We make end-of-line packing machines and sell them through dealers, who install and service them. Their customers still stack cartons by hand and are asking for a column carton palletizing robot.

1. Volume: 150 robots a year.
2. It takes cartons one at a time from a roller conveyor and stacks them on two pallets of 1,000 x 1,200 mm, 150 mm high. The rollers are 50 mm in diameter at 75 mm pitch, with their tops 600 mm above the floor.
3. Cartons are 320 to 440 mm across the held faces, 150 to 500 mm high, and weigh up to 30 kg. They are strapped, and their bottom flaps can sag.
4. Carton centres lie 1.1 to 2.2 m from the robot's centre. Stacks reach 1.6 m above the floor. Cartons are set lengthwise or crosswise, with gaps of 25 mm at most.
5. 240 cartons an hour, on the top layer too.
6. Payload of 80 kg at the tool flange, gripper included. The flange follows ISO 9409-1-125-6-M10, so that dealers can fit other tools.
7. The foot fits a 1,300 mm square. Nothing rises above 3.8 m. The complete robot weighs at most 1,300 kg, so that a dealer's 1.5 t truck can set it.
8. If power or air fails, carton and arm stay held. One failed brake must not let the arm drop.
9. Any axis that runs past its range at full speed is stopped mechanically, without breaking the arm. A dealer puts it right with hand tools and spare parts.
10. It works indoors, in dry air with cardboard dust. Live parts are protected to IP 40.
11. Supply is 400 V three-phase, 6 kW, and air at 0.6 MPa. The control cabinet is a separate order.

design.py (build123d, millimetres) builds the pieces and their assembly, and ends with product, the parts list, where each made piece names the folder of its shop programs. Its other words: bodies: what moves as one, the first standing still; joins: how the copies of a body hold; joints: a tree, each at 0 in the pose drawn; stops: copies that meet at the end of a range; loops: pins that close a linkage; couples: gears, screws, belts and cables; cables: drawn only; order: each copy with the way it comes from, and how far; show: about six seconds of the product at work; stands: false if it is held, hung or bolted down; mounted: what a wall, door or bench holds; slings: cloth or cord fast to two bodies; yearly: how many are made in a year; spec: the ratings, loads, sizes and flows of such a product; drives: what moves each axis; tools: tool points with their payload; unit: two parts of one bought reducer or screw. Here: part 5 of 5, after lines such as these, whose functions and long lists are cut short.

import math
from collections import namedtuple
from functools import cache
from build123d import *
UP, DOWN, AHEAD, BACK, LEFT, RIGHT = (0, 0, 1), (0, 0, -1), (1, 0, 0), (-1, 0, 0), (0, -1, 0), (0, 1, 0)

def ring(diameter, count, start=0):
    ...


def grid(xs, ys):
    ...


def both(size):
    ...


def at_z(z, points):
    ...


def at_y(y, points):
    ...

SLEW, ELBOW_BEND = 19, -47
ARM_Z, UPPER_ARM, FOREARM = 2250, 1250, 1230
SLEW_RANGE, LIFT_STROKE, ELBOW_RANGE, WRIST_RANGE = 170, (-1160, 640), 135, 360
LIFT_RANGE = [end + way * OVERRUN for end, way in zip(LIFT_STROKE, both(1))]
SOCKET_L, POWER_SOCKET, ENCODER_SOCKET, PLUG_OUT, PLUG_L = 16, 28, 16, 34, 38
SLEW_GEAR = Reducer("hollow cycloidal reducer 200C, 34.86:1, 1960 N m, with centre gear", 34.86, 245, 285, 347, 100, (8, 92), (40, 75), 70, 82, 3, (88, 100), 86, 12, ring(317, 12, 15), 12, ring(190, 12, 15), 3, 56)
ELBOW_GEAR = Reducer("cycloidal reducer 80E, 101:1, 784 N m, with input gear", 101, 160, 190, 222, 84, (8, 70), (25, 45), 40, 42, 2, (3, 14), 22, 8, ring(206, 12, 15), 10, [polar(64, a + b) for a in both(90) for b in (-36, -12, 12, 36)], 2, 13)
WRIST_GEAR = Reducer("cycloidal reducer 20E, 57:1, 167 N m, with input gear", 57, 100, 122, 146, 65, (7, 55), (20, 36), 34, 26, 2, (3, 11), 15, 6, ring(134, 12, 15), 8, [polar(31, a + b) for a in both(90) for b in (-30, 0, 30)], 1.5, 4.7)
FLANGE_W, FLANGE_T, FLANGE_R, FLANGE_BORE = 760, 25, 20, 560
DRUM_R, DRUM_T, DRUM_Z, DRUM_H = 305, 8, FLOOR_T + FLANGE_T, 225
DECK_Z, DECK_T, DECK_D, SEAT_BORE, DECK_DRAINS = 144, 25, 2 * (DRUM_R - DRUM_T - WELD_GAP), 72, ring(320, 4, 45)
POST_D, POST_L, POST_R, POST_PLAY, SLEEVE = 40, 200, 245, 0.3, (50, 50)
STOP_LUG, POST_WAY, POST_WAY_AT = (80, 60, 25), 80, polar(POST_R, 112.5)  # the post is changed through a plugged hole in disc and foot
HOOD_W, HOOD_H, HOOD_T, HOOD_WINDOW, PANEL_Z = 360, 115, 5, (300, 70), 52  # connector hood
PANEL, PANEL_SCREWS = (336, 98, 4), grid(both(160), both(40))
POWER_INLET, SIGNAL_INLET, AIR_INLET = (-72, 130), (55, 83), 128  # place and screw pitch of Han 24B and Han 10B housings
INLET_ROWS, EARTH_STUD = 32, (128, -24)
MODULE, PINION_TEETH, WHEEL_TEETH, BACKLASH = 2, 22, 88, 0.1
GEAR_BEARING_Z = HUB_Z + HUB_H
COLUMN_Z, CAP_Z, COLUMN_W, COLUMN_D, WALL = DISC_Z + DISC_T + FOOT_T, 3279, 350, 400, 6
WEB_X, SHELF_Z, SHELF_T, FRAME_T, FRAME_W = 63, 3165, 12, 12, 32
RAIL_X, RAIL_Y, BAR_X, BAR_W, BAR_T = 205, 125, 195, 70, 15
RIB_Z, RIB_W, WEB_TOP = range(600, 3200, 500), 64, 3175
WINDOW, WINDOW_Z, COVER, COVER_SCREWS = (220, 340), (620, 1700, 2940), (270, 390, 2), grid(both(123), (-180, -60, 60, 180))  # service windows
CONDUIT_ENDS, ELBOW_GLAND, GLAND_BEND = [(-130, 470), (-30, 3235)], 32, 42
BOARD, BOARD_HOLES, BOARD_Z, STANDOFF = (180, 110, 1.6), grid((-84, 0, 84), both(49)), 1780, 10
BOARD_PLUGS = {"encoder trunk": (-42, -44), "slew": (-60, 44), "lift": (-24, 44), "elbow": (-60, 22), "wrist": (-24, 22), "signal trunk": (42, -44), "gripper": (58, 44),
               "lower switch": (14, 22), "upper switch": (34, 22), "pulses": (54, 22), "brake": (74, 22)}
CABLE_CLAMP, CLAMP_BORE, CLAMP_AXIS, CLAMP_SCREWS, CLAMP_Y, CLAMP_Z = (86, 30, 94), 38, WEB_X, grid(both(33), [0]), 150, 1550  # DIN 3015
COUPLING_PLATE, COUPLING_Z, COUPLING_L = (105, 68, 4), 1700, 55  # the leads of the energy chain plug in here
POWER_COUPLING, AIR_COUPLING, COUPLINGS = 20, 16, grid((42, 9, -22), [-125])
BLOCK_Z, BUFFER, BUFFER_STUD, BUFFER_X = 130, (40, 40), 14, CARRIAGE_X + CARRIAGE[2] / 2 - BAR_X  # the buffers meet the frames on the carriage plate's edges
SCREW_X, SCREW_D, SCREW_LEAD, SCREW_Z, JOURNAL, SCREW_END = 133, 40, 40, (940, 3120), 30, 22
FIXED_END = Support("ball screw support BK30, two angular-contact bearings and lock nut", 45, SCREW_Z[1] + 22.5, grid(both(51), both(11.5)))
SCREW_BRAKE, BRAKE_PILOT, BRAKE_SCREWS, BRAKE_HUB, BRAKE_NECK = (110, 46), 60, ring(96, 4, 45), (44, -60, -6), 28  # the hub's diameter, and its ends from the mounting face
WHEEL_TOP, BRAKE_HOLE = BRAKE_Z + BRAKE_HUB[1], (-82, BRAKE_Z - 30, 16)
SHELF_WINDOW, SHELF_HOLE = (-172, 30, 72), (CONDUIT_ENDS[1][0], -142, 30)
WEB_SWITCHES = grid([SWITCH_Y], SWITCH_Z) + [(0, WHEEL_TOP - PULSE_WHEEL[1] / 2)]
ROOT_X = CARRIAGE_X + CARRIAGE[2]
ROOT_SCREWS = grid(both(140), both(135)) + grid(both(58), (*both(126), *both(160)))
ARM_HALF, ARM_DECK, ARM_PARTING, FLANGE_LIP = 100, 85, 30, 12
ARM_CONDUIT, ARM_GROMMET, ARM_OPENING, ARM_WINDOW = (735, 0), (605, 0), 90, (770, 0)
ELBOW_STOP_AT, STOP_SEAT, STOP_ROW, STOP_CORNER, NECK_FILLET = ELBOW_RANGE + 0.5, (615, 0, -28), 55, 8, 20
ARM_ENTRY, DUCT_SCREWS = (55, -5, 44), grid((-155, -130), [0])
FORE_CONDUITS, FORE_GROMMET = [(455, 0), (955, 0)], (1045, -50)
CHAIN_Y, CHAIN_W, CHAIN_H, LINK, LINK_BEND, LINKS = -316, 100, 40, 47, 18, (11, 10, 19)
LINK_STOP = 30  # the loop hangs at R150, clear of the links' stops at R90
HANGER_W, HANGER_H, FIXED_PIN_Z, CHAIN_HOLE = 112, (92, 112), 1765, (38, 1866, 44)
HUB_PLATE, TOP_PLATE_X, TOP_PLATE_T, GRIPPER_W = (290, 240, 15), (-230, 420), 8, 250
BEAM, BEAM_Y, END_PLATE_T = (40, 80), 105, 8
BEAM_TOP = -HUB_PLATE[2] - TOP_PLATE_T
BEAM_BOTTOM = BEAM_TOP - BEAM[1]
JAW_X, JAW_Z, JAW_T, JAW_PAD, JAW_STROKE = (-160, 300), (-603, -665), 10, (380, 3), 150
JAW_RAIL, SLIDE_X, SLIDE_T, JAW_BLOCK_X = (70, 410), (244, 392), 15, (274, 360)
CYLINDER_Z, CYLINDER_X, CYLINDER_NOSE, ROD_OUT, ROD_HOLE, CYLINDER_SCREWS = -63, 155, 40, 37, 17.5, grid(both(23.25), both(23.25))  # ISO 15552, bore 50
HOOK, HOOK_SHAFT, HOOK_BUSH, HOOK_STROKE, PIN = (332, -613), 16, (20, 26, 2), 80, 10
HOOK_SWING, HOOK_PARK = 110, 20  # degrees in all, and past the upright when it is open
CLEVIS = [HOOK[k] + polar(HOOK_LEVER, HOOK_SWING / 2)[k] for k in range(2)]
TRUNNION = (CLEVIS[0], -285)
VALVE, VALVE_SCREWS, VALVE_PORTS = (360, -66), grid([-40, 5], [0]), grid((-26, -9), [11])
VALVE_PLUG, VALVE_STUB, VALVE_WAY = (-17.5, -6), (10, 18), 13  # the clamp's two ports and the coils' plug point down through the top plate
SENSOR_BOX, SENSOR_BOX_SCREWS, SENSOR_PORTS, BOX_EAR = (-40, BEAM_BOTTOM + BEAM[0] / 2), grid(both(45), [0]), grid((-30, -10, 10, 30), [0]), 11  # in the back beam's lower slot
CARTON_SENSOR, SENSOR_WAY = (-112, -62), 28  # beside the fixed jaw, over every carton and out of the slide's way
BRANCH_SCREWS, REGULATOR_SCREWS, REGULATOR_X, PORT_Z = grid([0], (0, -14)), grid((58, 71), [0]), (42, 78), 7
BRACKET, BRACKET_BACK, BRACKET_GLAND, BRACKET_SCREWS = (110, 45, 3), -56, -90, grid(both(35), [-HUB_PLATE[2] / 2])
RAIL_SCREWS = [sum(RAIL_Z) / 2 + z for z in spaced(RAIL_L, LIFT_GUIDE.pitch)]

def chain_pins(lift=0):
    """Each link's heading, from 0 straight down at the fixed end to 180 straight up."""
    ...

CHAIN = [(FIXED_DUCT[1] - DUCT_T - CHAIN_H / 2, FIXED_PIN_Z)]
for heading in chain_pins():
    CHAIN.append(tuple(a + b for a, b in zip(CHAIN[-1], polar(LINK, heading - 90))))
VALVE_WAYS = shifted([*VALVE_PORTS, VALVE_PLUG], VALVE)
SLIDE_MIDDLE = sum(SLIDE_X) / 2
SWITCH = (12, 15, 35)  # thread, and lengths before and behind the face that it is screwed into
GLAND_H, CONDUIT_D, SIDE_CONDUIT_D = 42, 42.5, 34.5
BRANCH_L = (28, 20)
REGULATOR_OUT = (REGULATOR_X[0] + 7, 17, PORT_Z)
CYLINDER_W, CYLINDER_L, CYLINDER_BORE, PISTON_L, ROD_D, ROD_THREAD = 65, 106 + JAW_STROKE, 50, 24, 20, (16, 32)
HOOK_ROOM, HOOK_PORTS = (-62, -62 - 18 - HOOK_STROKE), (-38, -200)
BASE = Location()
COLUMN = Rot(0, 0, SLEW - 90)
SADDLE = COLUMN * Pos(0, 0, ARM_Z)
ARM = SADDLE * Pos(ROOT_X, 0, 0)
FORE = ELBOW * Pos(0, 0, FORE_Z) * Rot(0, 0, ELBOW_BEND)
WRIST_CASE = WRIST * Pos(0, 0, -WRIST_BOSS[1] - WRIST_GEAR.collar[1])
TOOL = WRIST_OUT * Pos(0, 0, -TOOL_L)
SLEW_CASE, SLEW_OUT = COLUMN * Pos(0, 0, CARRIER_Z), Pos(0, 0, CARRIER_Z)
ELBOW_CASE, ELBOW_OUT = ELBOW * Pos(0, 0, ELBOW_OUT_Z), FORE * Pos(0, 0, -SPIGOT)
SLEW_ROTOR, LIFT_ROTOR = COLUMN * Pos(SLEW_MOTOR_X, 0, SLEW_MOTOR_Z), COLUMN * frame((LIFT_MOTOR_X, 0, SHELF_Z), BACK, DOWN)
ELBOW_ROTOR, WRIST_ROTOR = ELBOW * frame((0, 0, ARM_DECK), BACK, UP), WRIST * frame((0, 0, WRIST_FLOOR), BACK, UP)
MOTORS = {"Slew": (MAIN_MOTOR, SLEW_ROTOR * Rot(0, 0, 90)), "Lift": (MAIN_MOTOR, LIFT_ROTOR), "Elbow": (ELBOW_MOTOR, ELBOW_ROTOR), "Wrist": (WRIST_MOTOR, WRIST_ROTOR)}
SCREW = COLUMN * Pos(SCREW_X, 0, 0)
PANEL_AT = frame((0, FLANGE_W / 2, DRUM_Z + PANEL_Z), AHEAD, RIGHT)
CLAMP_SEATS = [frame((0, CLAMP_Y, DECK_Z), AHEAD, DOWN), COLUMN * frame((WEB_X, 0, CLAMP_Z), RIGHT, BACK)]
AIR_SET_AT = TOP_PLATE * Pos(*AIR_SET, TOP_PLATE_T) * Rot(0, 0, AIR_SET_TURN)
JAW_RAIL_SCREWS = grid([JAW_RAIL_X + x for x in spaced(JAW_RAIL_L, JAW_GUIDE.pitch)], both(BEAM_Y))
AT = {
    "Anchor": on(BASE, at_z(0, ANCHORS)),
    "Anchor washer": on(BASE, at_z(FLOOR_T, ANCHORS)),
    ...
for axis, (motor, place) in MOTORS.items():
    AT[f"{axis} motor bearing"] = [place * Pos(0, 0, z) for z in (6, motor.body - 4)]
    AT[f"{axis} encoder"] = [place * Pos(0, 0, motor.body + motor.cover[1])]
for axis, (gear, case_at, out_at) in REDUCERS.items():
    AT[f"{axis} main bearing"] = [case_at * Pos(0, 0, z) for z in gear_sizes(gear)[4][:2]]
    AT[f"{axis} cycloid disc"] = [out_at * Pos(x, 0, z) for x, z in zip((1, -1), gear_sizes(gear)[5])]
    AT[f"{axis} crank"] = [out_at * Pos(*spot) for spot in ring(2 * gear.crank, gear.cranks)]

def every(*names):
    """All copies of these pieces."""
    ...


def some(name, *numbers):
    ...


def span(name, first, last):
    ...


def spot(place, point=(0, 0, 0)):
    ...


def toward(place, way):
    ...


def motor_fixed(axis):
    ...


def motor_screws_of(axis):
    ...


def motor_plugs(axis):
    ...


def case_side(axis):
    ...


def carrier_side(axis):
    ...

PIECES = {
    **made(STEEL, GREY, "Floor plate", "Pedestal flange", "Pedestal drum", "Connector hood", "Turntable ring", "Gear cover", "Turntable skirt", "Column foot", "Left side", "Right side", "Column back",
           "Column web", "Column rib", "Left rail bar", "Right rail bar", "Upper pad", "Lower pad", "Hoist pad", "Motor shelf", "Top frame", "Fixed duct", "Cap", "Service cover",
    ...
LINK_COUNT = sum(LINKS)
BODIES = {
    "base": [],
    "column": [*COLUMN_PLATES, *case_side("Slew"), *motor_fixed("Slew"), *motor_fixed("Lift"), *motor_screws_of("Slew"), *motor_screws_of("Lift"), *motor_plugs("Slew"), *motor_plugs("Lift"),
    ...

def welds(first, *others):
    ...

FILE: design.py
# Welds are MAG fillets, TIG on the hook; ring and gear cover are welded grease-tight, with a flush bevel seam inside.
# Pedestal, turntable and column are stress-relieved at 600 C, and then machined.
# Screws are set with medium thread-locker; motor flanges, carrier screws and grease ports get liquid sealant. The elbow's carrier screws, 12.9 on 300 HV washers, grip 2900 N m.
JOINS = [
    *welds("Pedestal drum-1", "Pedestal flange-1", "Pedestal deck-1", "Connector hood-1"), *welds("Pedestal flange-1", "Connector hood-1"), *welds("Pedestal deck-1", "Post socket-1"),
    *welds("Gear cover-1", "Turntable ring-1", "Turntable disc-1"), *welds("Turntable disc-1", "Turntable skirt-1", "Stop lug-1"), *welds("Turntable ring-1", "Stop lug-1"),
    *welds("Coupling plate-1", "Left side-1", "Column web-1"), ["Stop post-1", "Post socket-1", "rests"],
    *welds("Left side-1", "Column web-1", "Column back-1", "Column foot-1", "Left rail bar-1", "Motor shelf-1", "Top frame-1", "Hoist pad-1", "Fixed duct-1", *span("Column rib", 1, len(RIB_Z))),
    *welds("Right side-1", "Column web-1", "Column back-1", "Column foot-1", "Right rail bar-1", "Motor shelf-1", "Top frame-1", "Hoist pad-2", *span("Column rib", len(RIB_Z) + 1, 2 * len(RIB_Z))),
    *welds("Column web-1", "Upper pad-1", "Lower pad-1", "Column foot-1", "Motor shelf-1", *every("Column rib", "Hoist pad")), *welds("Column back-1", "Column foot-1", "Motor shelf-1", "Top frame-1"),
    *welds("Upper pad-1", *some("Column rib", len(RIB_Z), 2 * len(RIB_Z))),
    *welds("Left rail bar-1", "Rail pad-1", "Column foot-1", *span("Column rib", 1, len(RIB_Z))), *welds("Right rail bar-1", "Rail pad-2", "Column foot-1", *span("Column rib", len(RIB_Z) + 1, 2 * len(RIB_Z))),
    *welds("Hook shaft-1", *every("Tine", "Lever tine")),
    *[[key, shaft, "press"] for key, shaft in zip(every("Key"), ("Slew rotor-1", "Lift rotor-1", "Elbow rotor-1", "Wrist rotor-1", "Ball screw-1", "Ball screw-1"))],
    ["Gear bearing inner-1", "Centre gear-1", "press"],
    ["Tube seal-1", "Gear cover-1", "press"], *[[bush, "Cable tube-1", "press"] for bush in every("Tube bush")], ["Hole plug-1", "Column foot-1", "press"],
    ["Stop sleeve-1", "Stop post-1", "press"], *[[pin, "Upper arm-1", "press"] for pin in every("Stop plate dowel")],
    *[[pad_, "Stop plate-1", "glue"] for pad_ in every("Horn pad")],  # polyurethane adhesive, on bare steel
    ["Elbow dowel-1", "Elbow carrier-1", "press"], ["Wrist dowel-1", "Wrist carrier-1", "press"], *[[pin, "Hub plate-1", "press"] for pin in every("Hub plate dowel")],
    ["Fixed support rings-1", "Ball screw-1", "press"], ["Free support ring-1", "Ball screw-1", "press"],
    *[[pin, "Turntable disc-1", "press"] for pin in every("Foot dowel")], *[[pin, "Carriage plate-1", "press"] for pin in every("Root dowel", "Housing dowel")],
    ["Tool dowel-1", "Tool hub-1", "press"], ["Centring ring-1", "Hub plate-1", "press"], ["Hook bush-1", "Jaw cheek-1", "press"], ["Hook bush-2", "Jaw cheek-2", "press"],
    ["Blade facing-1", "Fixed jaw-1", "glue"], ["Jaw pad-1", "Moving jaw-1", "glue"],
    *[[cover_, frame_, "glue"] for cover_, frame_ in zip(some("Lower bellows", 1, 1) + some("Upper bellows", 1, 1), every("Bellows frame"))],  # hook-and-loop tape, so that they come off for service
]


def hinge(name, on_, moves, place, way=UP, **more):
    return {"name": name, "type": "hinge", "on": on_, "moves": moves, "at": spot(place), "axis": toward(place, way), **more}


def slide(name, on_, moves, place, way, reach):
    return {"name": name, "type": "slide", "on": on_, "moves": moves, "at": spot(place), "axis": toward(place, way), "range": list(reach)}


def chain_bends(lift=0):
    headings = chain_pins(lift)
    return [b - a for a, b in zip([0, *headings], headings)]


# Where the slew's hard stop meets, just past the controller's range
SLEW_STOP = 180 - math.degrees(math.asin((STOP_LUG[2] + SLEEVE[0]) / 2 / POST_R))
WRIST_TURN = -SLEW - ELBOW_BEND
JOINTS = [
    hinge("slew", "base", "column", SLEW_OUT, range=[-SLEW_RANGE - SLEW, SLEW_RANGE - SLEW]),
    slide("lift", "column", "upper arm", SADDLE * Pos(RAIL_X, 0, 0), UP, LIFT_RANGE),
    hinge("elbow", "upper arm", "forearm", ELBOW_CASE, range=[-ELBOW_RANGE - ELBOW_BEND, ELBOW_RANGE - ELBOW_BEND]),
    # The axis turns this far with a tool that needs no leads. With this gripper's conduit the controller keeps it within 90 of its zero mark, which gives every heading of a carton.
    hinge("wrist", "forearm", "gripper", WRIST_CASE, range=[-WRIST_RANGE - WRIST_TURN, WRIST_RANGE - WRIST_TURN]),
    slide("clamp", "gripper", "jaw", TOOL * Pos(SLIDE_MIDDLE, 0, BEAM_BOTTOM), BACK, (0, JAW_STROKE)),
    hinge("hook", "jaw", "hook", TOOL * Pos(HOOK[0], 0, HOOK[1]), RIGHT, range=[0, HOOK_SWING]),
    hinge("hook trunnion", "jaw", "hook barrel", TOOL * Pos(TRUNNION[0], 0, TRUNNION[1]), RIGHT, range=[-5, 5]),
    slide("hook stroke", "hook barrel", "hook rod", TOOL * Pos(TRUNNION[0], 0, TRUNNION[1] + HOOK_ROOM[1]), DOWN, (0, HOOK_STROKE)),
    hinge("centre gear", "column", "centre gear", COLUMN * Pos(0, 0, GEAR_BEARING_Z)),
    hinge("slew rotor", "column", "slew rotor", SLEW_ROTOR),
    hinge("lift screw", "column", "lift screw", SCREW * Pos(0, 0, FIXED_END.z)),
    hinge("lift rotor", "column", "lift rotor", LIFT_ROTOR, DOWN),
    hinge("elbow rotor", "upper arm", "elbow rotor", ELBOW_ROTOR),
    hinge("wrist rotor", "forearm", "wrist rotor", WRIST_ROTOR),
    *[hinge(f"chain pin {k + 1}", f"link {k}" if k else "column", f"link {k + 1}", place, LEFT, limp=True, range=[-1 - bend, LINK_STOP + 1 - bend])
      for k, (place, bend) in enumerate(zip(AT["Chain link"], chain_bends()))],
]


def put(names, place=BASE, way=UP, travel=60):
    return {"put": [names] if isinstance(names, str) else names, "from": toward(place, way), "travel": travel}


def each(name, place=BASE, way=UP, travel=60):
    return put(every(name), place, way, travel)


def led(names, place, *moves):
    """Several straight moves, from the piece's place outward."""
    return {"put": [names] if isinstance(names, str) else names, "path": [toward(place, move) for move in moves]}


def rail_screws(name, blocks, covered, place, way, shift):
    """The blocks are pushed aside for the screws that they cover."""
    free, hidden = [[copy for copy, under in zip(every(name), covered) if under == state] for state in (False, True)]
    return [put(free, place, way), {**put(hidden, place, way), "aside": {copy: toward(place, shift) for copy in every(blocks)}}]


def first(*names):
    return {"put": list(names)}


def group(name, *steps):
    return {"group": name, "steps": list(steps)}


def motor_steps(axis, place, key, gear, set_screw_):
    """A motor gets its key and its gear on the bench."""
    return [first(*motor_fixed(axis), f"{axis} rotor-1"), put(key, place, AHEAD, 20), put(gear, place, DOWN, 80), put(set_screw_, place, AHEAD, 20)]


def reducer_steps(axis, *more):
    return [first(*case_side(axis), *carrier_side(axis), *more), put(f"{axis} face O-ring-1", way=DOWN, travel=10), {"put": [f"{axis} case O-ring-1"], "in_place": "opened"}]


def plug_steps(axis):
    return put(motor_plugs(axis), MOTORS[axis][1], AHEAD, 14)


def clamp_steps(k, travel):
    """The bundle is laid in between the two jaws."""
    return [put([f"Clamp base-{k}", f"Clamp cap-{k}"], CLAMP_SEATS[k - 1], UP, travel), put(some("Clamp screw", 2 * k - 1, 2 * k), CLAMP_SEATS[k - 1], UP, travel)]


def conduit_steps(k):
    return [group(f"conduit plate {k}", first(f"Conduit plate-{k}"), put(f"Conduit gland-{k}"), put(f"Gland nut-{k}", way=DOWN)), put(f"@conduit plate {k}"), put(span("Conduit screw", 4 * k - 3, 4 * k))]


ORDER = [
    first("Floor plate-1"), each("Anchor", travel=80), each("Anchor washer"), each("Anchor nut"),
    group("slew unit",
          group("turntable", first("Turntable ring-1"), put("Gear cover-1"), put("Turntable disc-1"), put("Stop lug-1", way=DOWN, travel=100), put("Turntable skirt-1", way=DOWN, travel=130)),
          first("@turntable"), put("Tube seal-1"), put(["Grease nipple-1", "Vent screw-1"]), each("Foot dowel"),
          group("centre gear", first("Centre gear-1"), put(every("Gear bearing inner", "Gear bearing outer"))), put("@centre gear", way=DOWN, travel=120),
          group("slew reducer", *reducer_steps("Slew", "Carrier bearing-1")), put("@slew reducer", way=DOWN, travel=120), each("Slew case screw", way=DOWN, travel=100),
          group("pedestal", first("Pedestal deck-1"), put("Pedestal drum-1", travel=150), put("Pedestal flange-1", way=DOWN), put("Connector hood-1", way=RIGHT, travel=150),
                put("Post socket-1", travel=170), put("Stop post-1", travel=160), put("Stop sleeve-1")), put("@pedestal", way=DOWN, travel=180),
          each("Slew carrier screw", way=DOWN, travel=180), group("cable tube", first("Cable tube-1"), {"put": ["Tube O-ring-1"], "in_place": "opened"}, put("Tube bush-2", way=DOWN)),
          put("@cable tube", way=DOWN, travel=330), each("Tube screw", way=DOWN, travel=150), put("Tube bush-1"), *clamp_steps(1, 150)),
    put("@slew unit"), each("Pedestal washer"), each("Pedestal screw"),
    group("connector plate", first("Connector plate-1"), put(every("Power inlet", "Signal inlet", "Air coupling", "Earth screw"), way=RIGHT), each("Inlet screw", way=RIGHT), put(["Coupling nut-1", "Earth nut-1"], way=LEFT)),
    put("@connector plate", way=RIGHT), each("Panel screw", way=RIGHT),
    group("slew motor", *motor_steps("Slew", SLEW_ROTOR, "Key-1", "Slew pinion-1", "Set screw-1")), put("@slew motor", travel=100), put(motor_screws_of("Slew"), travel=260), plug_steps("Slew"),
    group("column",
          first("Column web-1"), put(every("Upper pad", "Lower pad"), COLUMN, AHEAD),
          group("left side", first("Left side-1"), put(["Hoist pad-1", "Coupling plate-1"], COLUMN, RIGHT), put("Fixed duct-1", COLUMN, LEFT)), put("@left side", COLUMN, LEFT),
          group("right side", first("Right side-1"), put("Hoist pad-2", COLUMN, LEFT)), put("@right side", COLUMN, RIGHT),
          each("Column rib", COLUMN, AHEAD, 150), put("Motor shelf-1", COLUMN, BACK, 280), put("Column foot-1", way=DOWN), put("Column back-1", COLUMN, BACK),
          put(every("Left rail bar", "Right rail bar"), COLUMN, AHEAD), each("Rail pad", COLUMN, AHEAD), put("Top frame-1"), put("Shelf grommet-1", travel=30),
          put("Hoist ring-1", COLUMN, LEFT), put("Hoist ring-2", COLUMN, RIGHT), each("Elbow gland", COLUMN, LEFT), 
          led("Elbow gland nut-1", COLUMN, (0, 60, 0), (0, 0, 170), (0, 100, 0), (-200, 0, 0)), led("Elbow gland nut-2", COLUMN, (0, 70, 0), (0, 0, 150)), put("Column grommet-1", COLUMN, LEFT, 260),
          *[step for k, name in enumerate(every("Limit switch", "Pulse sensor"), 1) for step in (group(f"switch {k}", first(name), put(f"Switch nut-{k}", COLUMN, AHEAD, 20)), put(f"@switch {k}", COLUMN, AHEAD, 200))],
          *[led(f"Switch nut-{k}", COLUMN, (-60, 0, 0), (0, 0, min(WINDOW_Z, key=lambda window: abs(window - z)) - z), (-260, 0, 0)) for k, (_, z) in enumerate(WEB_SWITCHES, 4)],
          put("Brake grommet-1", COLUMN, AHEAD, 200), led(every("Power coupling", "Air union"), COLUMN, (0, 0, 70), (0, 100, 0), (-300, 0, 0)),
          led([*every("Power coupling nut"), "Coupling nut-2"], COLUMN, (0, 0, -70), (0, 100, 0), (-300, 0, 0)), *clamp_steps(2, 290),
          each("Board standoff", COLUMN, BACK, 290), put("Junction board-1", COLUMN, BACK, 280), each("Board screw", COLUMN, BACK, 280),
          put(every("Lift rail", "Lift block"), COLUMN, AHEAD), *rail_screws("Rail screw", "Lift block", [abs(abs(z - ARM_Z) - BLOCK_Z) < 65 for z in 2 * RAIL_SCREWS], COLUMN, AHEAD, (0, 0, BLOCK_Z)),
          *[step for k in range(1, 5) for step in (group(f"end stop {k}", first(f"End stop-{k}"), put(f"Buffer-{k}", way=UP if k % 2 else DOWN)), put(f"@end stop {k}", COLUMN, AHEAD, 120))],
          each("Stop screw", COLUMN, AHEAD, 130),
          group("ball screw", first("Ball screw-1", "Ball nut-1"), put("Nut housing-1", travel=1050), each("Nut screw", way=DOWN), put(every("Fixed support", "Fixed support rings"), travel=130),
                put(every("Free support", "Free support ring"), way=DOWN, travel=150), put("Key-5", COLUMN, AHEAD, 20), put("Screw pulley-1"), put("Pulley washer-2"), put("Pulley screw-2"),
                group("screw brake", first("Brake mount-1"), put(every("Screw brake", "Screw brake rotor"), way=DOWN), each("Brake screw", way=DOWN, travel=80)),
                put("Key-6", COLUMN, AHEAD, 20), put("@screw brake", way=DOWN, travel=120), put("Pulse wheel-1", way=DOWN), put("Wheel screw-1", way=DOWN)),
          put(every("Upper shim", "Lower shim"), COLUMN, AHEAD, 200), put("@ball screw", COLUMN, AHEAD, 220), each("Support screw", COLUMN, AHEAD, 160),
          group("lift motor", first(*motor_fixed("Lift"), "Lift rotor-1"), put("Motor plate-1", travel=80), put(motor_screws_of("Lift"), way=DOWN, travel=280), put("Key-2", COLUMN, BACK, 20),
                put("Motor pulley-1"), put("Pulley washer-1"), put("Pulley screw-1")),
          put("@lift motor", travel=400), each("Plate washer", travel=130), each("Plate screw", travel=150), {"put": ["Belt-1"], "in_place": "threaded"}, put("Tension screw-1", COLUMN, BACK, 80), plug_steps("Lift"),
          put("Carriage plate-1", COLUMN, AHEAD), each("Block screw", COLUMN, AHEAD), each("Housing dowel", COLUMN, AHEAD), each("Housing screw", COLUMN, AHEAD), each("Root dowel", COLUMN, AHEAD)),
    put("@column", travel=300), *[led(span("Foot screw", k, k + 7), COLUMN, (0, 0, 50), (0, y, 0)) for k, y in ((1, 400), (9, -400))], each("Frame standoff"), led("Hole plug-1", COLUMN, (0, 0, 40), (0, 200, 0)),
    group("upper arm", first("Upper arm-1"), group("elbow reducer", *reducer_steps("Elbow")), put("@elbow reducer", way=DOWN, travel=100), each("Elbow case screw", way=DOWN, travel=80), put(["Grease nipple-2", "Vent screw-2"]),
          group("elbow motor", *motor_steps("Elbow", ELBOW_ROTOR, "Key-3", "Elbow input gear-1", "Set screw-2")), put("@elbow motor", travel=180), put(motor_screws_of("Elbow"), travel=200), plug_steps("Elbow"),
          *conduit_steps(1), put("Deck grommet-1", travel=120), put("Arm grommet-1", COLUMN, LEFT, 100), each("Stop plate dowel", way=DOWN), put("Elbow dowel-1", way=DOWN)),
    put("@upper arm", COLUMN, AHEAD),
    *[led([copy for copy, (_, z) in zip(every(name), ROOT_SCREWS) if z * way > 0], COLUMN, (60, 0, 0), (0, 0, 150 * way), (300, 0, 0)) for name in ("Root washer", "Root screw") for way in both(1)],
    group("forearm", first("Forearm-1"), group("wrist reducer", *reducer_steps("Wrist")), put("@wrist reducer", way=DOWN), each("Wrist case screw", way=DOWN), put(["Grease nipple-3", "Vent screw-3"], travel=80),
          group("wrist motor", *motor_steps("Wrist", WRIST_ROTOR, "Key-4", "Wrist input gear-1", "Set screw-3")), put("@wrist motor", travel=190), put(motor_screws_of("Wrist"), travel=200), plug_steps("Wrist"),
          *conduit_steps(2), *conduit_steps(3), put("Grommet-1"), put("Wrist dowel-1", way=DOWN),
          group("tool hub", first("Tool hub-1"), put("Tool dowel-1", way=DOWN)), put("@tool hub", way=DOWN), each("Wrist carrier screw", way=DOWN, travel=160)),
    put("@forearm", way=DOWN), each("Elbow carrier washer", way=DOWN, travel=190), each("Elbow carrier screw", way=DOWN, travel=190), put("Elbow lid-1", way=DOWN), each("Lid screw", way=DOWN),
    group("hub plate", first("Hub plate-1"), put("Centring ring-1"), each("Hub plate dowel", way=DOWN)), put("@hub plate", way=DOWN), each("Tool screw", way=DOWN),
    group("gripper",
          group("beams", first(*every("Beam")), put(every("Slot nut", "Rail nut"), way=AHEAD, travel=680)), first("@beams"), put("Top plate-1"), each("Top plate screw"),
          group("sensor", first("Carton sensor-1"), put("Switch nut-8")), put("@sensor"), put("Switch nut-7", way=DOWN, travel=100),
          put(every("Jaw rail", "Jaw block"), way=DOWN), *rail_screws("Jaw rail screw", "Jaw block", [x > SLIDE_X[0] for x, _ in JAW_RAIL_SCREWS], TOOL, DOWN, (-JAW_STROKE, 0, 0)),
          group("clamp cylinder", first("Clamp cylinder-1", "Clamp rod-1"), put("Cylinder mount-1", way=AHEAD, travel=230), each("Cylinder screw", way=AHEAD)),
          put("@clamp cylinder", way=DOWN, travel=140), each("Mount screw"),
          group("jaw", group("hook", first("Hook shaft-1"), put("Lever tine-1", way=LEFT, travel=130), put("Tine-1", way=LEFT), put("Tine-2", way=RIGHT)), first("@hook"),
                group("near cheek", first("Jaw cheek-1"), put("Hook bush-1", way=RIGHT)), put("@near cheek", way=LEFT),
                group("far cheek", first("Jaw cheek-2"), put("Hook bush-2", way=LEFT)), put("@far cheek", way=RIGHT),
                put("Slide plate-1"), each("Cheek screw"), put("Rod lug-1"), each("Lug screw", way=DOWN), put("Moving jaw-1", way=BACK), each("Jaw screw", way=BACK), put("Jaw pad-1", way=BACK)),
          put("@jaw", way=AHEAD, travel=200), put(span("Slide screw", 1, 8), way=DOWN, travel=560), led(span("Slide screw", 9, 16), TOOL, (0, 0, -40), (120, 0, 0)),
          put("Rod washer-1", way=AHEAD, travel=90), put("Rod nut-1", way=AHEAD, travel=90),
          put(every("Hook cylinder", "Hook rod"), way=AHEAD), each("Trunnion spacer", way=AHEAD), put("Trunnion pin-1", way=LEFT, travel=250), put("Clevis pin-1", way=LEFT, travel=28), each("Clip", way=AHEAD, travel=14),
          put("End plate-1", way=BACK), put("End plate-2", way=AHEAD), put(span("End plate screw", 1, 4), way=BACK), put(span("End plate screw", 5, 8), way=AHEAD),
          group("fixed jaw", first("Jaw angle-1"), put("Fixed jaw-1", way=AHEAD), each("Blade screw", way=AHEAD), put("Blade facing-1", way=AHEAD)), put("@fixed jaw", way=DOWN), each("Jaw bolt", travel=130),
          put(every("Valve block", "Air branch", "Air regulator")), put(every("Valve screw", "Air set screw")), put("Sensor box-1", way=RIGHT), each("Sensor box screw", way=RIGHT)),
    put("@gripper", way=DOWN), each("Hub plate screw"),
    group("conduit bracket", first("Conduit bracket-1"), put("Conduit gland-4"), put("Gland nut-4", way=DOWN)), put("@conduit bracket", way=LEFT, travel=90), each("Bracket screw", way=LEFT),
    put("Moving duct-1", COLUMN, LEFT, 80), led(every("Duct screw"), COLUMN, (85, 0, 0), (0, -300, 0)), put(every("Fixed chain end", "Moving chain end"), COLUMN, LEFT, 130), each("Chain screw", COLUMN, AHEAD),
    *[{"put": [link], "in_place": "threaded"} for link in every("Chain link")],
    each("Hatch cover", way=DOWN), each("Hatch screw", way=DOWN),
    group("elbow stop", first("Stop plate-1"), *[put(pad_, place, UP, 20) for pad_, place in zip(every("Horn pad"), AT["Horn pad"])]), put("@elbow stop", way=DOWN), each("Stop plate screw", way=DOWN),
    put(some("Bellows frame", 1, 2, 3), COLUMN, AHEAD, 160), put(some("Frame screw", 1, 2, 3, 7, 8, 9)), put(span("Frame screw", 4, 6), way=DOWN),
    group("cap", first("Cap-1"), put("Bellows frame-4", way=DOWN), put(span("Frame screw", 10, 12), way=DOWN)), put("@cap"), each("Cap screw"),
    put(every("Lower bellows", "Upper bellows"), COLUMN, AHEAD, 160), each("Service cover", COLUMN, BACK), each("Cover screw", COLUMN, BACK),
]


# Cables

BLACK_CABLE, GREY_CABLE, AIR_TUBE, AIR_SUPPLY, CONDUIT = "black rubber", "#5a5450 rubber", "#ece8e8 plastic", "#8a7a74 plastic", "#45434a plastic"

INLET_BACK = PANEL[2] - 22


def lay(body, place, d, *corners):
    """The stations of a cable that runs straight from corner to corner, and bends at 3.2 diameters or more."""
    points = [Vector(spot(place, corner)) for corner in corners]
    ways = [(b - a).normalized() for a, b in zip(points, points[1:])]
    stations = [(points[0], ways[0])]
    for point, come, go in zip(points[1:], ways, ways[1:]):
        reach = 3.2 * d * math.tan(math.radians(come.get_angle(go) / 2))
        stations += [(point - come * reach, come), (point + go * reach, go)] if reach > 2 else [(point, (come + go).normalized())]
    return [[body, list(point), list(way)] for point, way in [*stations, (points[-1], ways[-1])]]


def station(body, place, point, way):
    return [body, spot(place, point), toward(place, tuple(Vector(way).normalized()))]


def inside(conduit, side, offset):
    """A cable's stations in a conduit."""
    result = []
    for body, point, way in conduit:
        across = Vector(way).cross(Vector(side)).normalized()
        result.append([body, list(Vector(point) + across.cross(Vector(way)) * offset[0] + across * offset[1]), way])
    return result


def cable(d, finish, *runs):
    return {"d": d, "finish": finish, "through": [stop for run in runs for stop in run]}


def plug_lead(kind, axis, place, reach):
    """The corner in front of a motor's plug and the plug's mouth, in the frame of its link."""
    plug = place.inverse() * AT[f"{kind} plug"][list(MOTORS).index(axis)]
    return [tuple(spot(plug, (PLUG_L + more, 0, PLUG_OUT))) for more in (reach, 0)]


def board_lead(name, reach=70):
    """From a plug of the junction board toward the back of the column."""
    x, y = BOARD_PLUGS[name]
    return [(WEB_X - STANDOFF - BOARD[2] - more, -x, BOARD_Z + y) for more in (0, reach)]


BUNDLE = [*ring(26, 6), (0, 0)]


def from_base(k, d, x, turn, *corners):
    """From an inlet through the clamp under the deck, and freely up the slew's axis to the clamp in the column."""
    u, v = BUNDLE[k]
    inlet_z, z = DRUM_Z + PANEL_Z - 8, DECK_Z - CLAMP_AXIS - u
    base = lay("base", BASE, d, (x, FLANGE_W / 2 + INLET_BACK, inlet_z), (x, 325, inlet_z), (v, CLAMP_Y + 45, z), (v, -u, z), (v, -u, DECK_Z))
    return base + lay("column", COLUMN, d, (u, v, CLAMP_Z - CABLE_CLAMP[1] / 2), (u, v, turn), *corners)


def to_trunk(k, d, x, name):
    socket, corner = board_lead(name, 90)
    return from_base(k, d, x, 1625, (*corner[:2], 1670), corner, socket)


def to_coupling(k, d, x, place):
    return from_base(k, d, x, 1605, (*place, 1605), (*place, COUPLING_Z - COUPLING_L))


# How each of the chain's six leads begins: at a coupling or at the board
CHAIN_LEADS = [at_z(COUPLING_Z + COUPLING_L, [place]) + at_z(COUPLING_Z + COUPLING_L + 20, [place]) for place in COUPLINGS]
CHAIN_LEADS[2:2] = [board_lead(name, reach) for name, reach in (("elbow", 100), ("wrist", 85), ("gripper", 70))]


def to_arm(k, d, *corners):
    """Out of the column, through the energy chain, and along the inside of the upper arm."""
    a, b = ring(23, 6, 15)[k]
    y, (x, z, _) = CHAIN_Y + 12 * (k - 2.5), CHAIN_HOLE
    column = lay("column", COLUMN, d, *CHAIN_LEADS[k], (x + a, COUPLINGS[0][1], z + b), (x + a, -COLUMN_W / 2 - 20, z + b), (CHAIN[0][0], y, z + b), (CHAIN[0][0], y, CHAIN[0][1] + 20))
    chain = [station(f"link {n + 1}", place, (LINK / 2, y - CHAIN_Y, 0), AHEAD) for n, place in enumerate(AT["Chain link"])]
    x, z, _ = ARM_ENTRY
    end = (CHAIN[-1][0] - ROOT_X, y, CHAIN[-1][1] - ARM_Z + 20)
    return column + chain + lay("upper arm", ARM, d, end, (x + a, y, z + b), (x + a, -a, z + b), (520, -a - 15, 40 + b), *corners)


CONDUIT_FOOT = 12  # a conduit begins this far up its gland
ELBOW_ARCH = [station("upper arm", AT["Conduit gland"][0], (0, 0, CONDUIT_FOOT), UP), station("upper arm", ARM, (748, -2, 270), (0.25, -0.05, 1)), station("upper arm", ARM, (960, -105, 475), (0.88, -0.47, 0)),
              station("forearm", FORE, (430, 10, 250), (0.3, 0, -1)), station("forearm", AT["Conduit gland"][1], (0, 0, CONDUIT_FOOT), DOWN)]
WRIST_ARCH = [station("forearm", AT["Conduit gland"][2], (0, 0, CONDUIT_FOOT), UP), station("forearm", FORE, (980, -7, 140), (0.45, -0.07, 1)), station("forearm", FORE, (1235, -32, 328), (1, 0, 0)),
              station("forearm", FORE, (1400, 10, 150), (0, 0.15, -1)), station("gripper", TOOL, (-26, -128, 200), (0.2, 0.25, -1)), station("gripper", AT["Conduit gland"][3], (0, 0, CONDUIT_FOOT), DOWN)]
SIDE_RUN = [station("column", AT["Elbow gland"][0], (GLAND_BEND + 8, 0, GLAND_BEND + 8), AHEAD), station("column", COLUMN, (-115, -270, 740), (0.1, 0, 1)), station("column", COLUMN, (-50, -198, 1500), UP),
            station("column", COLUMN, (-40, -198, 2850), UP), station("column", AT["Elbow gland"][1], (GLAND_BEND + 8, 0, GLAND_BEND + 8), BACK)]
IN_CONDUIT = ring(17, 4, 45)


def to_lift_motor(kind, d, offset):
    """From inside the column's foot, up the conduit on its side, and down through the shelf to the plug."""
    (x0, z0), (x1, z1) = CONDUIT_ENDS
    enter = [station("column", AT["Elbow gland"][0], (0, offset, z), UP) for z in (-15, 8)]
    leave = [station("column", AT["Elbow gland"][1], (-5, -offset, 4), DOWN)]
    side = toward(COLUMN, AHEAD)
    down = lay("column", COLUMN, d, (x1 - offset, SHELF_HOLE[1], SHELF_Z + 25), (x1 - offset, SHELF_HOLE[1], SHELF_Z - 80), *plug_lead(kind, "Lift", COLUMN, 60))
    return enter + inside(SIDE_RUN, side, (-offset, 0)) + leave + down


def over_elbow(k, d, lane, *corners):
    """Through the chain and the arch, and on along the inside of the forearm."""
    arch = inside(ELBOW_ARCH, toward(ARM, RIGHT), IN_CONDUIT[lane])
    start, end = tuple(spot(ARM.inverse(), arch[0][1])), tuple(spot(FORE.inverse(), arch[-1][1]))
    return to_arm(k, d, (*start[:2], 40), (*start[:2], ARM_DECK - 6)) + arch + lay("forearm", FORE, d, (*end[:2], -8), (*end[:2], -60 - 4 * lane), *corners)


def over_wrist(k, d, lane, *corners):
    """On through the second arch, and out under the gripper's bracket."""
    arch = inside(WRIST_ARCH, toward(FORE, RIGHT), IN_CONDUIT[lane])
    start, end = tuple(spot(FORE.inverse(), arch[0][1])), tuple(spot(TOOL.inverse(), arch[-1][1]))
    return over_elbow(k, d, lane, (*start[:2], -60 - 4 * lane), (*start[:2], -8)) + arch + lay("gripper", TOOL, d, (*end[:2], BRACKET[1] - 5), (*end[:2], d / 2 + 2), *corners)


def from_board(name, d, reach, *corners):
    return lay("column", COLUMN, d, *board_lead(name, reach), *corners)


def to_switch(name, x, place):
    y, z = place
    return from_board(name, 4, WEB_X - STANDOFF - x, (x, 75, z - math.copysign(200, z - BOARD_Z)), (SWITCH_BACK - 18, 75, z), (SWITCH_BACK, y + 6, z))


SWITCH_BACK = WEB_X + WALL - SWITCH[2] + 8  # the lead leaves sideways
AIR_PORT = lambda x, y=0: tuple(spot(TOOL.inverse() * AIR_SET_AT, (x, y, PORT_Z)))
PLATE_Z = -HUB_PLATE[2]
HOOK_OUTLETS, VALVE_FEET = at_z(PLATE_Z + 42, VALVE_WAYS[:2]), at_z(PLATE_Z - VALVE_STUB[1], VALVE_WAYS)
BOX_PORTS = [(SENSOR_BOX[0] + x, GRIPPER_W / 2 + 26, SENSOR_BOX[1]) for x, _ in SENSOR_PORTS]
UNDER_BEAM, LOOM_D, HOSE_D = BEAM_BOTTOM - 5, 20, 15

# Two leads share a wrap that passes left of the hub and drops behind the back beam; the hook's two tubes share a sleeve, whose bow round the end plate gives the slack for the jaw's stroke.
LOOM = [station("gripper", TOOL, point, way) for point, way in (((-62, -104, 11), (-1, 0, 0)), ((-132, -72, 11), (-0.45, 1, 0)), ((-160, 30, -4), (-0.1, 1, 0)), ((-158, 100, -2), (0.1, 1, 0)))]
HOSE = [station("gripper", TOOL, point, way) for point, way in (((424, 48, 2), (0.6, -0.8, 0)), ((442, -20, -12), (0.1, -1, -0.3)), ((448, -85, -60), (0, -0.3, -1)), ((428, -88, -150), (-0.35, 0.2, -1)))]
HOSE.append(station("hook barrel", TOOL, (TRUNNION[0] + 26, -66, TRUNNION[1] + 25), (-0.3, 0.1, -1)))


def in_loom(offset):
    return inside(LOOM, UP, (0, offset))


def from_box(k, d, *corners):
    """Out of a port of the sensor box, and back under the beam."""
    x, y, z = BOX_PORTS[k]
    return lay("gripper", TOOL, d, (x, y, z), (x, y + 18, z), (x, y + 18, UNDER_BEAM - 8), (x, BEAM_Y, UNDER_BEAM), *corners)


def clamp_tube(foot, z, y, x):
    """From under the valve along the front beam to a port of the clamp's cylinder."""
    return lay("gripper", TOOL, 6, foot, (*foot[:2], z), (280, y, z), (x + 45, y, z), (x, y, CYLINDER_Z), (x, -CYLINDER_W / 2 - 14, CYLINDER_Z))


def hook_hose(port, side, z):
    """From the valve to the back corner, through the sleeve, and on to a port of the hook's cylinder."""
    top = lay("gripper", TOOL, 6, port, (*port[:2], port[2] + 16), (392 - 5 * side, 62 + 5 * side, 8))
    return top + inside(HOSE, AHEAD, (3.2 * side, 0)) + [station("hook barrel", TOOL, (TRUNNION[0], -31, TRUNNION[1] + z), RIGHT)]


# Supply, all from the cabinet, which is left out:
#   400 V servo drives, each behind its breaker, through the power inlet (16 A a pole): slew and lift 6 A rated, 18 A peak on two poles a phase and 4 x 2.5 mm2; elbow 4.7 A, 14 A peak on 4 x 1.5; wrist 3.5 A, 10 A peak on 4 x 1.
#   24 V, fused at 8 A: the four motor brakes, 0.9 A each from a brake relay, on a pair in their power cables.
#   From it, by the signal trunk and the board, two branches, each behind a quick 2 A fuse in the cabinet: the screw's brake, 1.1 A from a relay of its own; four valve coils 0.13 A each, and six sensors.
#   5 V 0.15 A from each drive to its encoder, by the encoder trunk and the board; the board's 3.6 V cell keeps the four turn counters.
#   Air at 0.6 MPa through the coupling and the regulator to the valve block, and on to the clamp and the hook cylinder; double-solenoid valves and the check valve keep the grip without power or air.
#   Earth: the inlet's PE goes to the earth screw in the pedestal, and each motor's PE conductor earths the link that carries it; the gripper has 24 V only. Screens run on through metal hoods, and the board bonds them to the column.
#   The stop button and the fence's gate make the drives brake on a ramp; then safe-torque-off opens and all five brakes close (stop category 1). A power cut closes the brakes at once: the elbow then runs on 27 degrees.
#   The two lift switches are normally closed and go to the lift drive's limit inputs. If the screw's pulses and the lift encoder disagree, the belt has failed, and the safety relay closes the screw's brake.
# All leads are torsion-rated robot cable. Each comes with its motor plug on, and is drawn in from the motor by its slim end: a coupling's plug, or crimped contacts that then snap into their housing.
CABLES = [
    cable(12, BLACK_CABLE, from_base(2, 12, POWER_INLET[0] + 45, 1625, (*plug_lead("Power", "Slew", COLUMN, 75)[0][:2], 1625), *plug_lead("Power", "Slew", COLUMN, 75))),  # slew power and brake

    cable(12, BLACK_CABLE, from_base(3, 12, POWER_INLET[0] + 15, 1625, *at_y(-118, grid([CONDUIT_ENDS[0][0] - 4], (1625, CONDUIT_ENDS[0][1]))), (CONDUIT_ENDS[0][0] - 4, -158, CONDUIT_ENDS[0][1])), to_lift_motor("Power", 12, 4)),  # lift power and brake
    cable(11, BLACK_CABLE, to_coupling(0, 11, POWER_INLET[0] - 15, COUPLINGS[0])),  # elbow power and brake, to the coupling
    cable(11, BLACK_CABLE, to_arm(0, 11, (ARM_GROMMET[0], ARM_GROMMET[1] + 15, 40), (ARM_GROMMET[0], ARM_GROMMET[1] + 15, 150), (700, 85, 215), *plug_lead("Power", "Elbow", ARM, 50))),  # and on to the motor
    cable(10, BLACK_CABLE, to_coupling(5, 10, POWER_INLET[0] - 45, COUPLINGS[1])),  # wrist power and brake, to the coupling
    cable(10, BLACK_CABLE, over_elbow(1, 10, 0, (FORE_GROMMET[0], FORE_GROMMET[1] - 6, -60), (FORE_GROMMET[0], FORE_GROMMET[1] - 6, 60), *plug_lead("Power", "Wrist", FORE, 45))),  # and on to the motor
    cable(11, GREY_CABLE, to_trunk(1, 11, SIGNAL_INLET[0] + 15, "encoder trunk")),  # four encoders, each on screened pairs
    cable(9, GREY_CABLE, to_trunk(6, 9, SIGNAL_INLET[0] - 15, "signal trunk")),  # lift switches, screw brake, gripper
    cable(7, GREY_CABLE, from_board("slew", 7, 78, *plug_lead("Encoder", "Slew", COLUMN, 45))),  # slew encoder
    cable(7, GREY_CABLE, from_board("lift", 7, 170, *at_y(-132, grid([CONDUIT_ENDS[0][0] + 7], (1700, CONDUIT_ENDS[0][1]))), (CONDUIT_ENDS[0][0] + 7, -158, CONDUIT_ENDS[0][1])), to_lift_motor("Encoder", 7, -7)),  # lift encoder
    cable(7, GREY_CABLE, to_arm(2, 7, (ARM_GROMMET[0], ARM_GROMMET[1] - 15, 40), (ARM_GROMMET[0], ARM_GROMMET[1] - 15, 150), (730, -60, 225), *plug_lead("Encoder", "Elbow", ARM, 40))),  # elbow encoder
    cable(7, GREY_CABLE, over_elbow(3, 7, 1, (FORE_GROMMET[0], FORE_GROMMET[1] + 6, -64), (FORE_GROMMET[0], FORE_GROMMET[1] + 6, 70), (1035, 110, 75), (1115, 140, 95), *plug_lead("Encoder", "Wrist", FORE, 40))),  # wrist encoder
    cable(7, GREY_CABLE, over_wrist(4, 7, 2, (-30, -101, 11)), in_loom(-3),
          lay("gripper", TOOL, 7, (-152, 112, -4), (-150, 136, -8), (-140, 136, SENSOR_BOX[1]), (SENSOR_BOX[0] - 52, GRIPPER_W / 2 + 8, SENSOR_BOX[1]))),  # gripper's signals
    cable(8, AIR_SUPPLY, to_coupling(4, 8, AIR_INLET, COUPLINGS[2])),  # air, to the union
    cable(8, AIR_SUPPLY, over_wrist(5, 8, 3, (-60, -82, 8), (-128, 5, 6), (-122, 90, 6), (-30, 120, 6), (85, 112, 6), (156, 30, 6), AIR_PORT(-60), AIR_PORT(-BRANCH_L[0]))),  # and on to the branch
    cable(8, AIR_TUBE, lay("gripper", TOOL, 8, AIR_PORT(BRANCH_L[1]), AIR_PORT(REGULATOR_X[0] - 8))),
    cable(8, "#d8607a plastic", lay("gripper", TOOL, 8, AIR_PORT(*REGULATOR_OUT[:2]), AIR_PORT(REGULATOR_OUT[0], 29), (VALVE[0] - 58, VALVE[1], PLATE_Z + 5))),
    *[cable(4, BLACK_CABLE, to_switch(name, x, place)) for name, x, place in zip(("lower switch", "upper switch", "pulses"), (-60, -45, -75), WEB_SWITCHES)],
    cable(5, BLACK_CABLE, from_board("brake", 5, 110, (-58, BRAKE_HOLE[0], BRAKE_HOLE[1]), (SCREW_X, *BRAKE_HOLE[:2]), (SCREW_X, -SCREW_BRAKE[0] / 2, BRAKE_HOLE[1]))),  # screw brake
    cable(4, "#b9c63a rubber", lay("base", PANEL_AT, 4, (POWER_INLET[0] + 50, -12, INLET_BACK), (POWER_INLET[0] + 50, -12, -45), (*EARTH_STUD, -45), (*EARTH_STUD, PANEL[2] - 12))),  # earth
    cable(5, BLACK_CABLE, from_box(3, 5, (BOX_PORTS[3][0], 72, UNDER_BEAM), (50, 72, -70), (400, 72, -70), (400, VALVE_FEET[2][1], -70), (*VALVE_FEET[2][:2], -70), VALVE_FEET[2])),  # valve coils
    cable(4, BLACK_CABLE, from_box(2, 4, (BOX_PORTS[2][0], 60, UNDER_BEAM), (BOX_PORTS[2][0], 60, CYLINDER_Z), (BOX_PORTS[2][0], CYLINDER_W / 2, CYLINDER_Z))),  # reed switches
    cable(4, BLACK_CABLE, lay("gripper", TOOL, 4, (*CARTON_SENSOR, BEAM_TOP + SWITCH[2]), (*CARTON_SENSOR, 28), (-136, -30, 14)), in_loom(4)[2:],
          lay("gripper", TOOL, 4, (-160, 112, -4), (-158, 136, -8), (-120, BOX_PORTS[0][1] + 18, SENSOR_BOX[1]), (BOX_PORTS[0][0], BOX_PORTS[0][1] + 18, SENSOR_BOX[1]), BOX_PORTS[0])),  # carton sensor
    cable(6, AIR_TUBE, clamp_tube(VALVE_FEET[0], CYLINDER_Z, -70, CYLINDER_X - 15)), cable(6, AIR_TUBE, clamp_tube(VALVE_FEET[1], CYLINDER_Z - 20, -74, CYLINDER_X + 15 - CYLINDER_L)),
    cable(6, AIR_TUBE, hook_hose(HOOK_OUTLETS[1], -1, HOOK_PORTS[0])), cable(6, AIR_TUBE, hook_hose(HOOK_OUTLETS[0], 1, HOOK_PORTS[1])),
    cable(LOOM_D, "#5c504c fabric", LOOM), cable(HOSE_D, BLACK_CABLE, HOSE),
    cable(CONDUIT_D, CONDUIT, ELBOW_ARCH), cable(CONDUIT_D, CONDUIT, WRIST_ARCH), cable(SIDE_CONDUIT_D, BLACK_CABLE, SIDE_RUN),
]


def travel(start, end, **others):
    count = abs(end - start) // (2 * LINK)
    rolling = range(LINKS[0] - 1, LINK_COUNT - 3)
    return [{"move": {"lift": (lift := start + (end - start) * k // count), **{name: a + (b - a) * k / count for name, (a, b) in others.items()},
                      **{f"chain pin {pin + 1}": chain_bends(lift)[pin] - chain_bends()[pin] for pin in rolling}}, "seconds": 0.18, "steady": True} for k in range(1, count + 1)]


PICK, CARRY, ABOVE, PLACE, PALLET = -16 * LINK, -10 * LINK, -20 * LINK, -22 * LINK, {"slew": 75, "elbow": -38, "wrist": 53}
product = {
    "name": "Column carton palletizing robot",
    "yearly": 150,
    "pieces": PIECES,
    "bodies": BODIES,
    "joins": JOINS,
    "joints": JOINTS,
    "stops": [{"joint": "lift", "at": LIFT_RANGE[0], "between": ["Bellows frame-2", "Buffer-1"]}, {"joint": "lift", "at": LIFT_RANGE[1], "between": ["Bellows frame-3", "Buffer-2"]},
              *[{"joint": "slew", "at": angle - SLEW, "between": ["Stop lug-1", "Stop sleeve-1"]} for angle in both(SLEW_STOP)],
              *[{"joint": "elbow", "at": angle - ELBOW_BEND, "between": ["Forearm-1", pad_]} for angle, pad_ in zip(both(ELBOW_STOP_AT), every("Horn pad"))]],
    "loops": [{"between": ["hook rod", "hook"], "at": spot(TOOL, (CLEVIS[0], 0, CLEVIS[1])), "axis": toward(TOOL, RIGHT)},
              {"between": [f"link {LINK_COUNT}", "upper arm"], "at": spot(COLUMN, (CHAIN[-1][0], CHAIN_Y, CHAIN[-1][1])), "axis": toward(COLUMN, LEFT)}],
    "couples": [
        {"follows": "centre gear", "drive": "slew", "ratio": -SLEW_GEAR.ratio, "between": ["Centre gear-1", "Slew crank-1"], "unit": True},
        {"follows": "slew rotor", "drive": "centre gear", "ratio": -WHEEL_TEETH / PINION_TEETH, "between": ["Slew pinion-1", "Centre gear-1"]},
        {"follows": "lift screw", "drive": "lift", "ratio": -360 / SCREW_LEAD, "between": ["Ball screw-1", "Ball nut-1"], "unit": True},
        {"follows": "lift rotor", "drive": "lift screw", "between": ["Motor pulley-1", "Screw pulley-1"], "belt": "Belt-1"},
        {"follows": "elbow rotor", "drive": "elbow", "ratio": ELBOW_GEAR.ratio, "between": ["Elbow input gear-1", "Elbow crank-1"], "unit": True},
        {"follows": "wrist rotor", "drive": "wrist", "ratio": WRIST_GEAR.ratio, "between": ["Wrist input gear-1", "Wrist crank-1"], "unit": True},
    ],
    "slings": [["Lower bellows-1", "column", "upper arm"], ["Upper bellows-1", "column", "upper arm"]],
    # Motor torque x ratio x 0.8 (screw and belt 0.9), three times that at the peak; the wrist's drive is held to what its reducer bears. The cylinders at 0.6 MPa, less friction.
    "drives": [
        {"joint": "slew", "by": ["Slew motor-1", "Slew rotor-1"], "rated": 1060, "peak": 3190, "speed": 129, "brake": True},
        {"joint": "lift", "by": ["Lift motor-1", "Lift rotor-1"], "rated": 3370, "peak": 10100, "speed": 530, "brake": True},
        {"joint": "elbow", "by": ["Elbow motor-1", "Elbow rotor-1"], "rated": 570, "peak": 1730, "speed": 160, "brake": True},
        {"joint": "wrist", "by": ["Wrist motor-1", "Wrist rotor-1"], "rated": 145, "peak": 410, "speed": 296, "brake": True},
        {"joint": "clamp", "by": ["Clamp cylinder-1", "Clamp rod-1"], "rated": 900, "peak": 980, "speed": 300, "brake": False},
        {"joint": "hook stroke", "by": ["Hook cylinder-1", "Hook rod-1"], "rated": 430, "peak": 480, "speed": 250, "brake": False},
    ],
    "tools": [{"on": "Tool hub-1", "at": spot(TOOL), "payload_kg": 80}],  # gripper included; this gripper is for cartons of 320 to 440 wide, 150 to 500 high and 30 kg
    "cables": CABLES,
    "order": ORDER,
    "show": [*travel(0, PICK), {"move": {"clamp": 110}, "seconds": 0.4}, {"move": {"hook stroke": HOOK_STROKE}, "seconds": 0.35}, *travel(PICK, CARRY), {"move": PALLET, "seconds": 1},
             *travel(CARRY, ABOVE, **{"hook stroke": (HOOK_STROKE, 0)}), *travel(ABOVE, PLACE), {"move": {"clamp": 0}, "seconds": 0.4}, *travel(PLACE, CARRY),
             *travel(CARRY, 0, **{name: (angle, 0) for name, angle in PALLET.items()})],
    "stands": False,
    "mounted": every("Floor plate", "Anchor"),
    "spec": {"grams": 1025000, "volts": 400, "watts": 6000, "ip": 40, "mates": [["Tool hub-1", "PCD 125"]]},
}
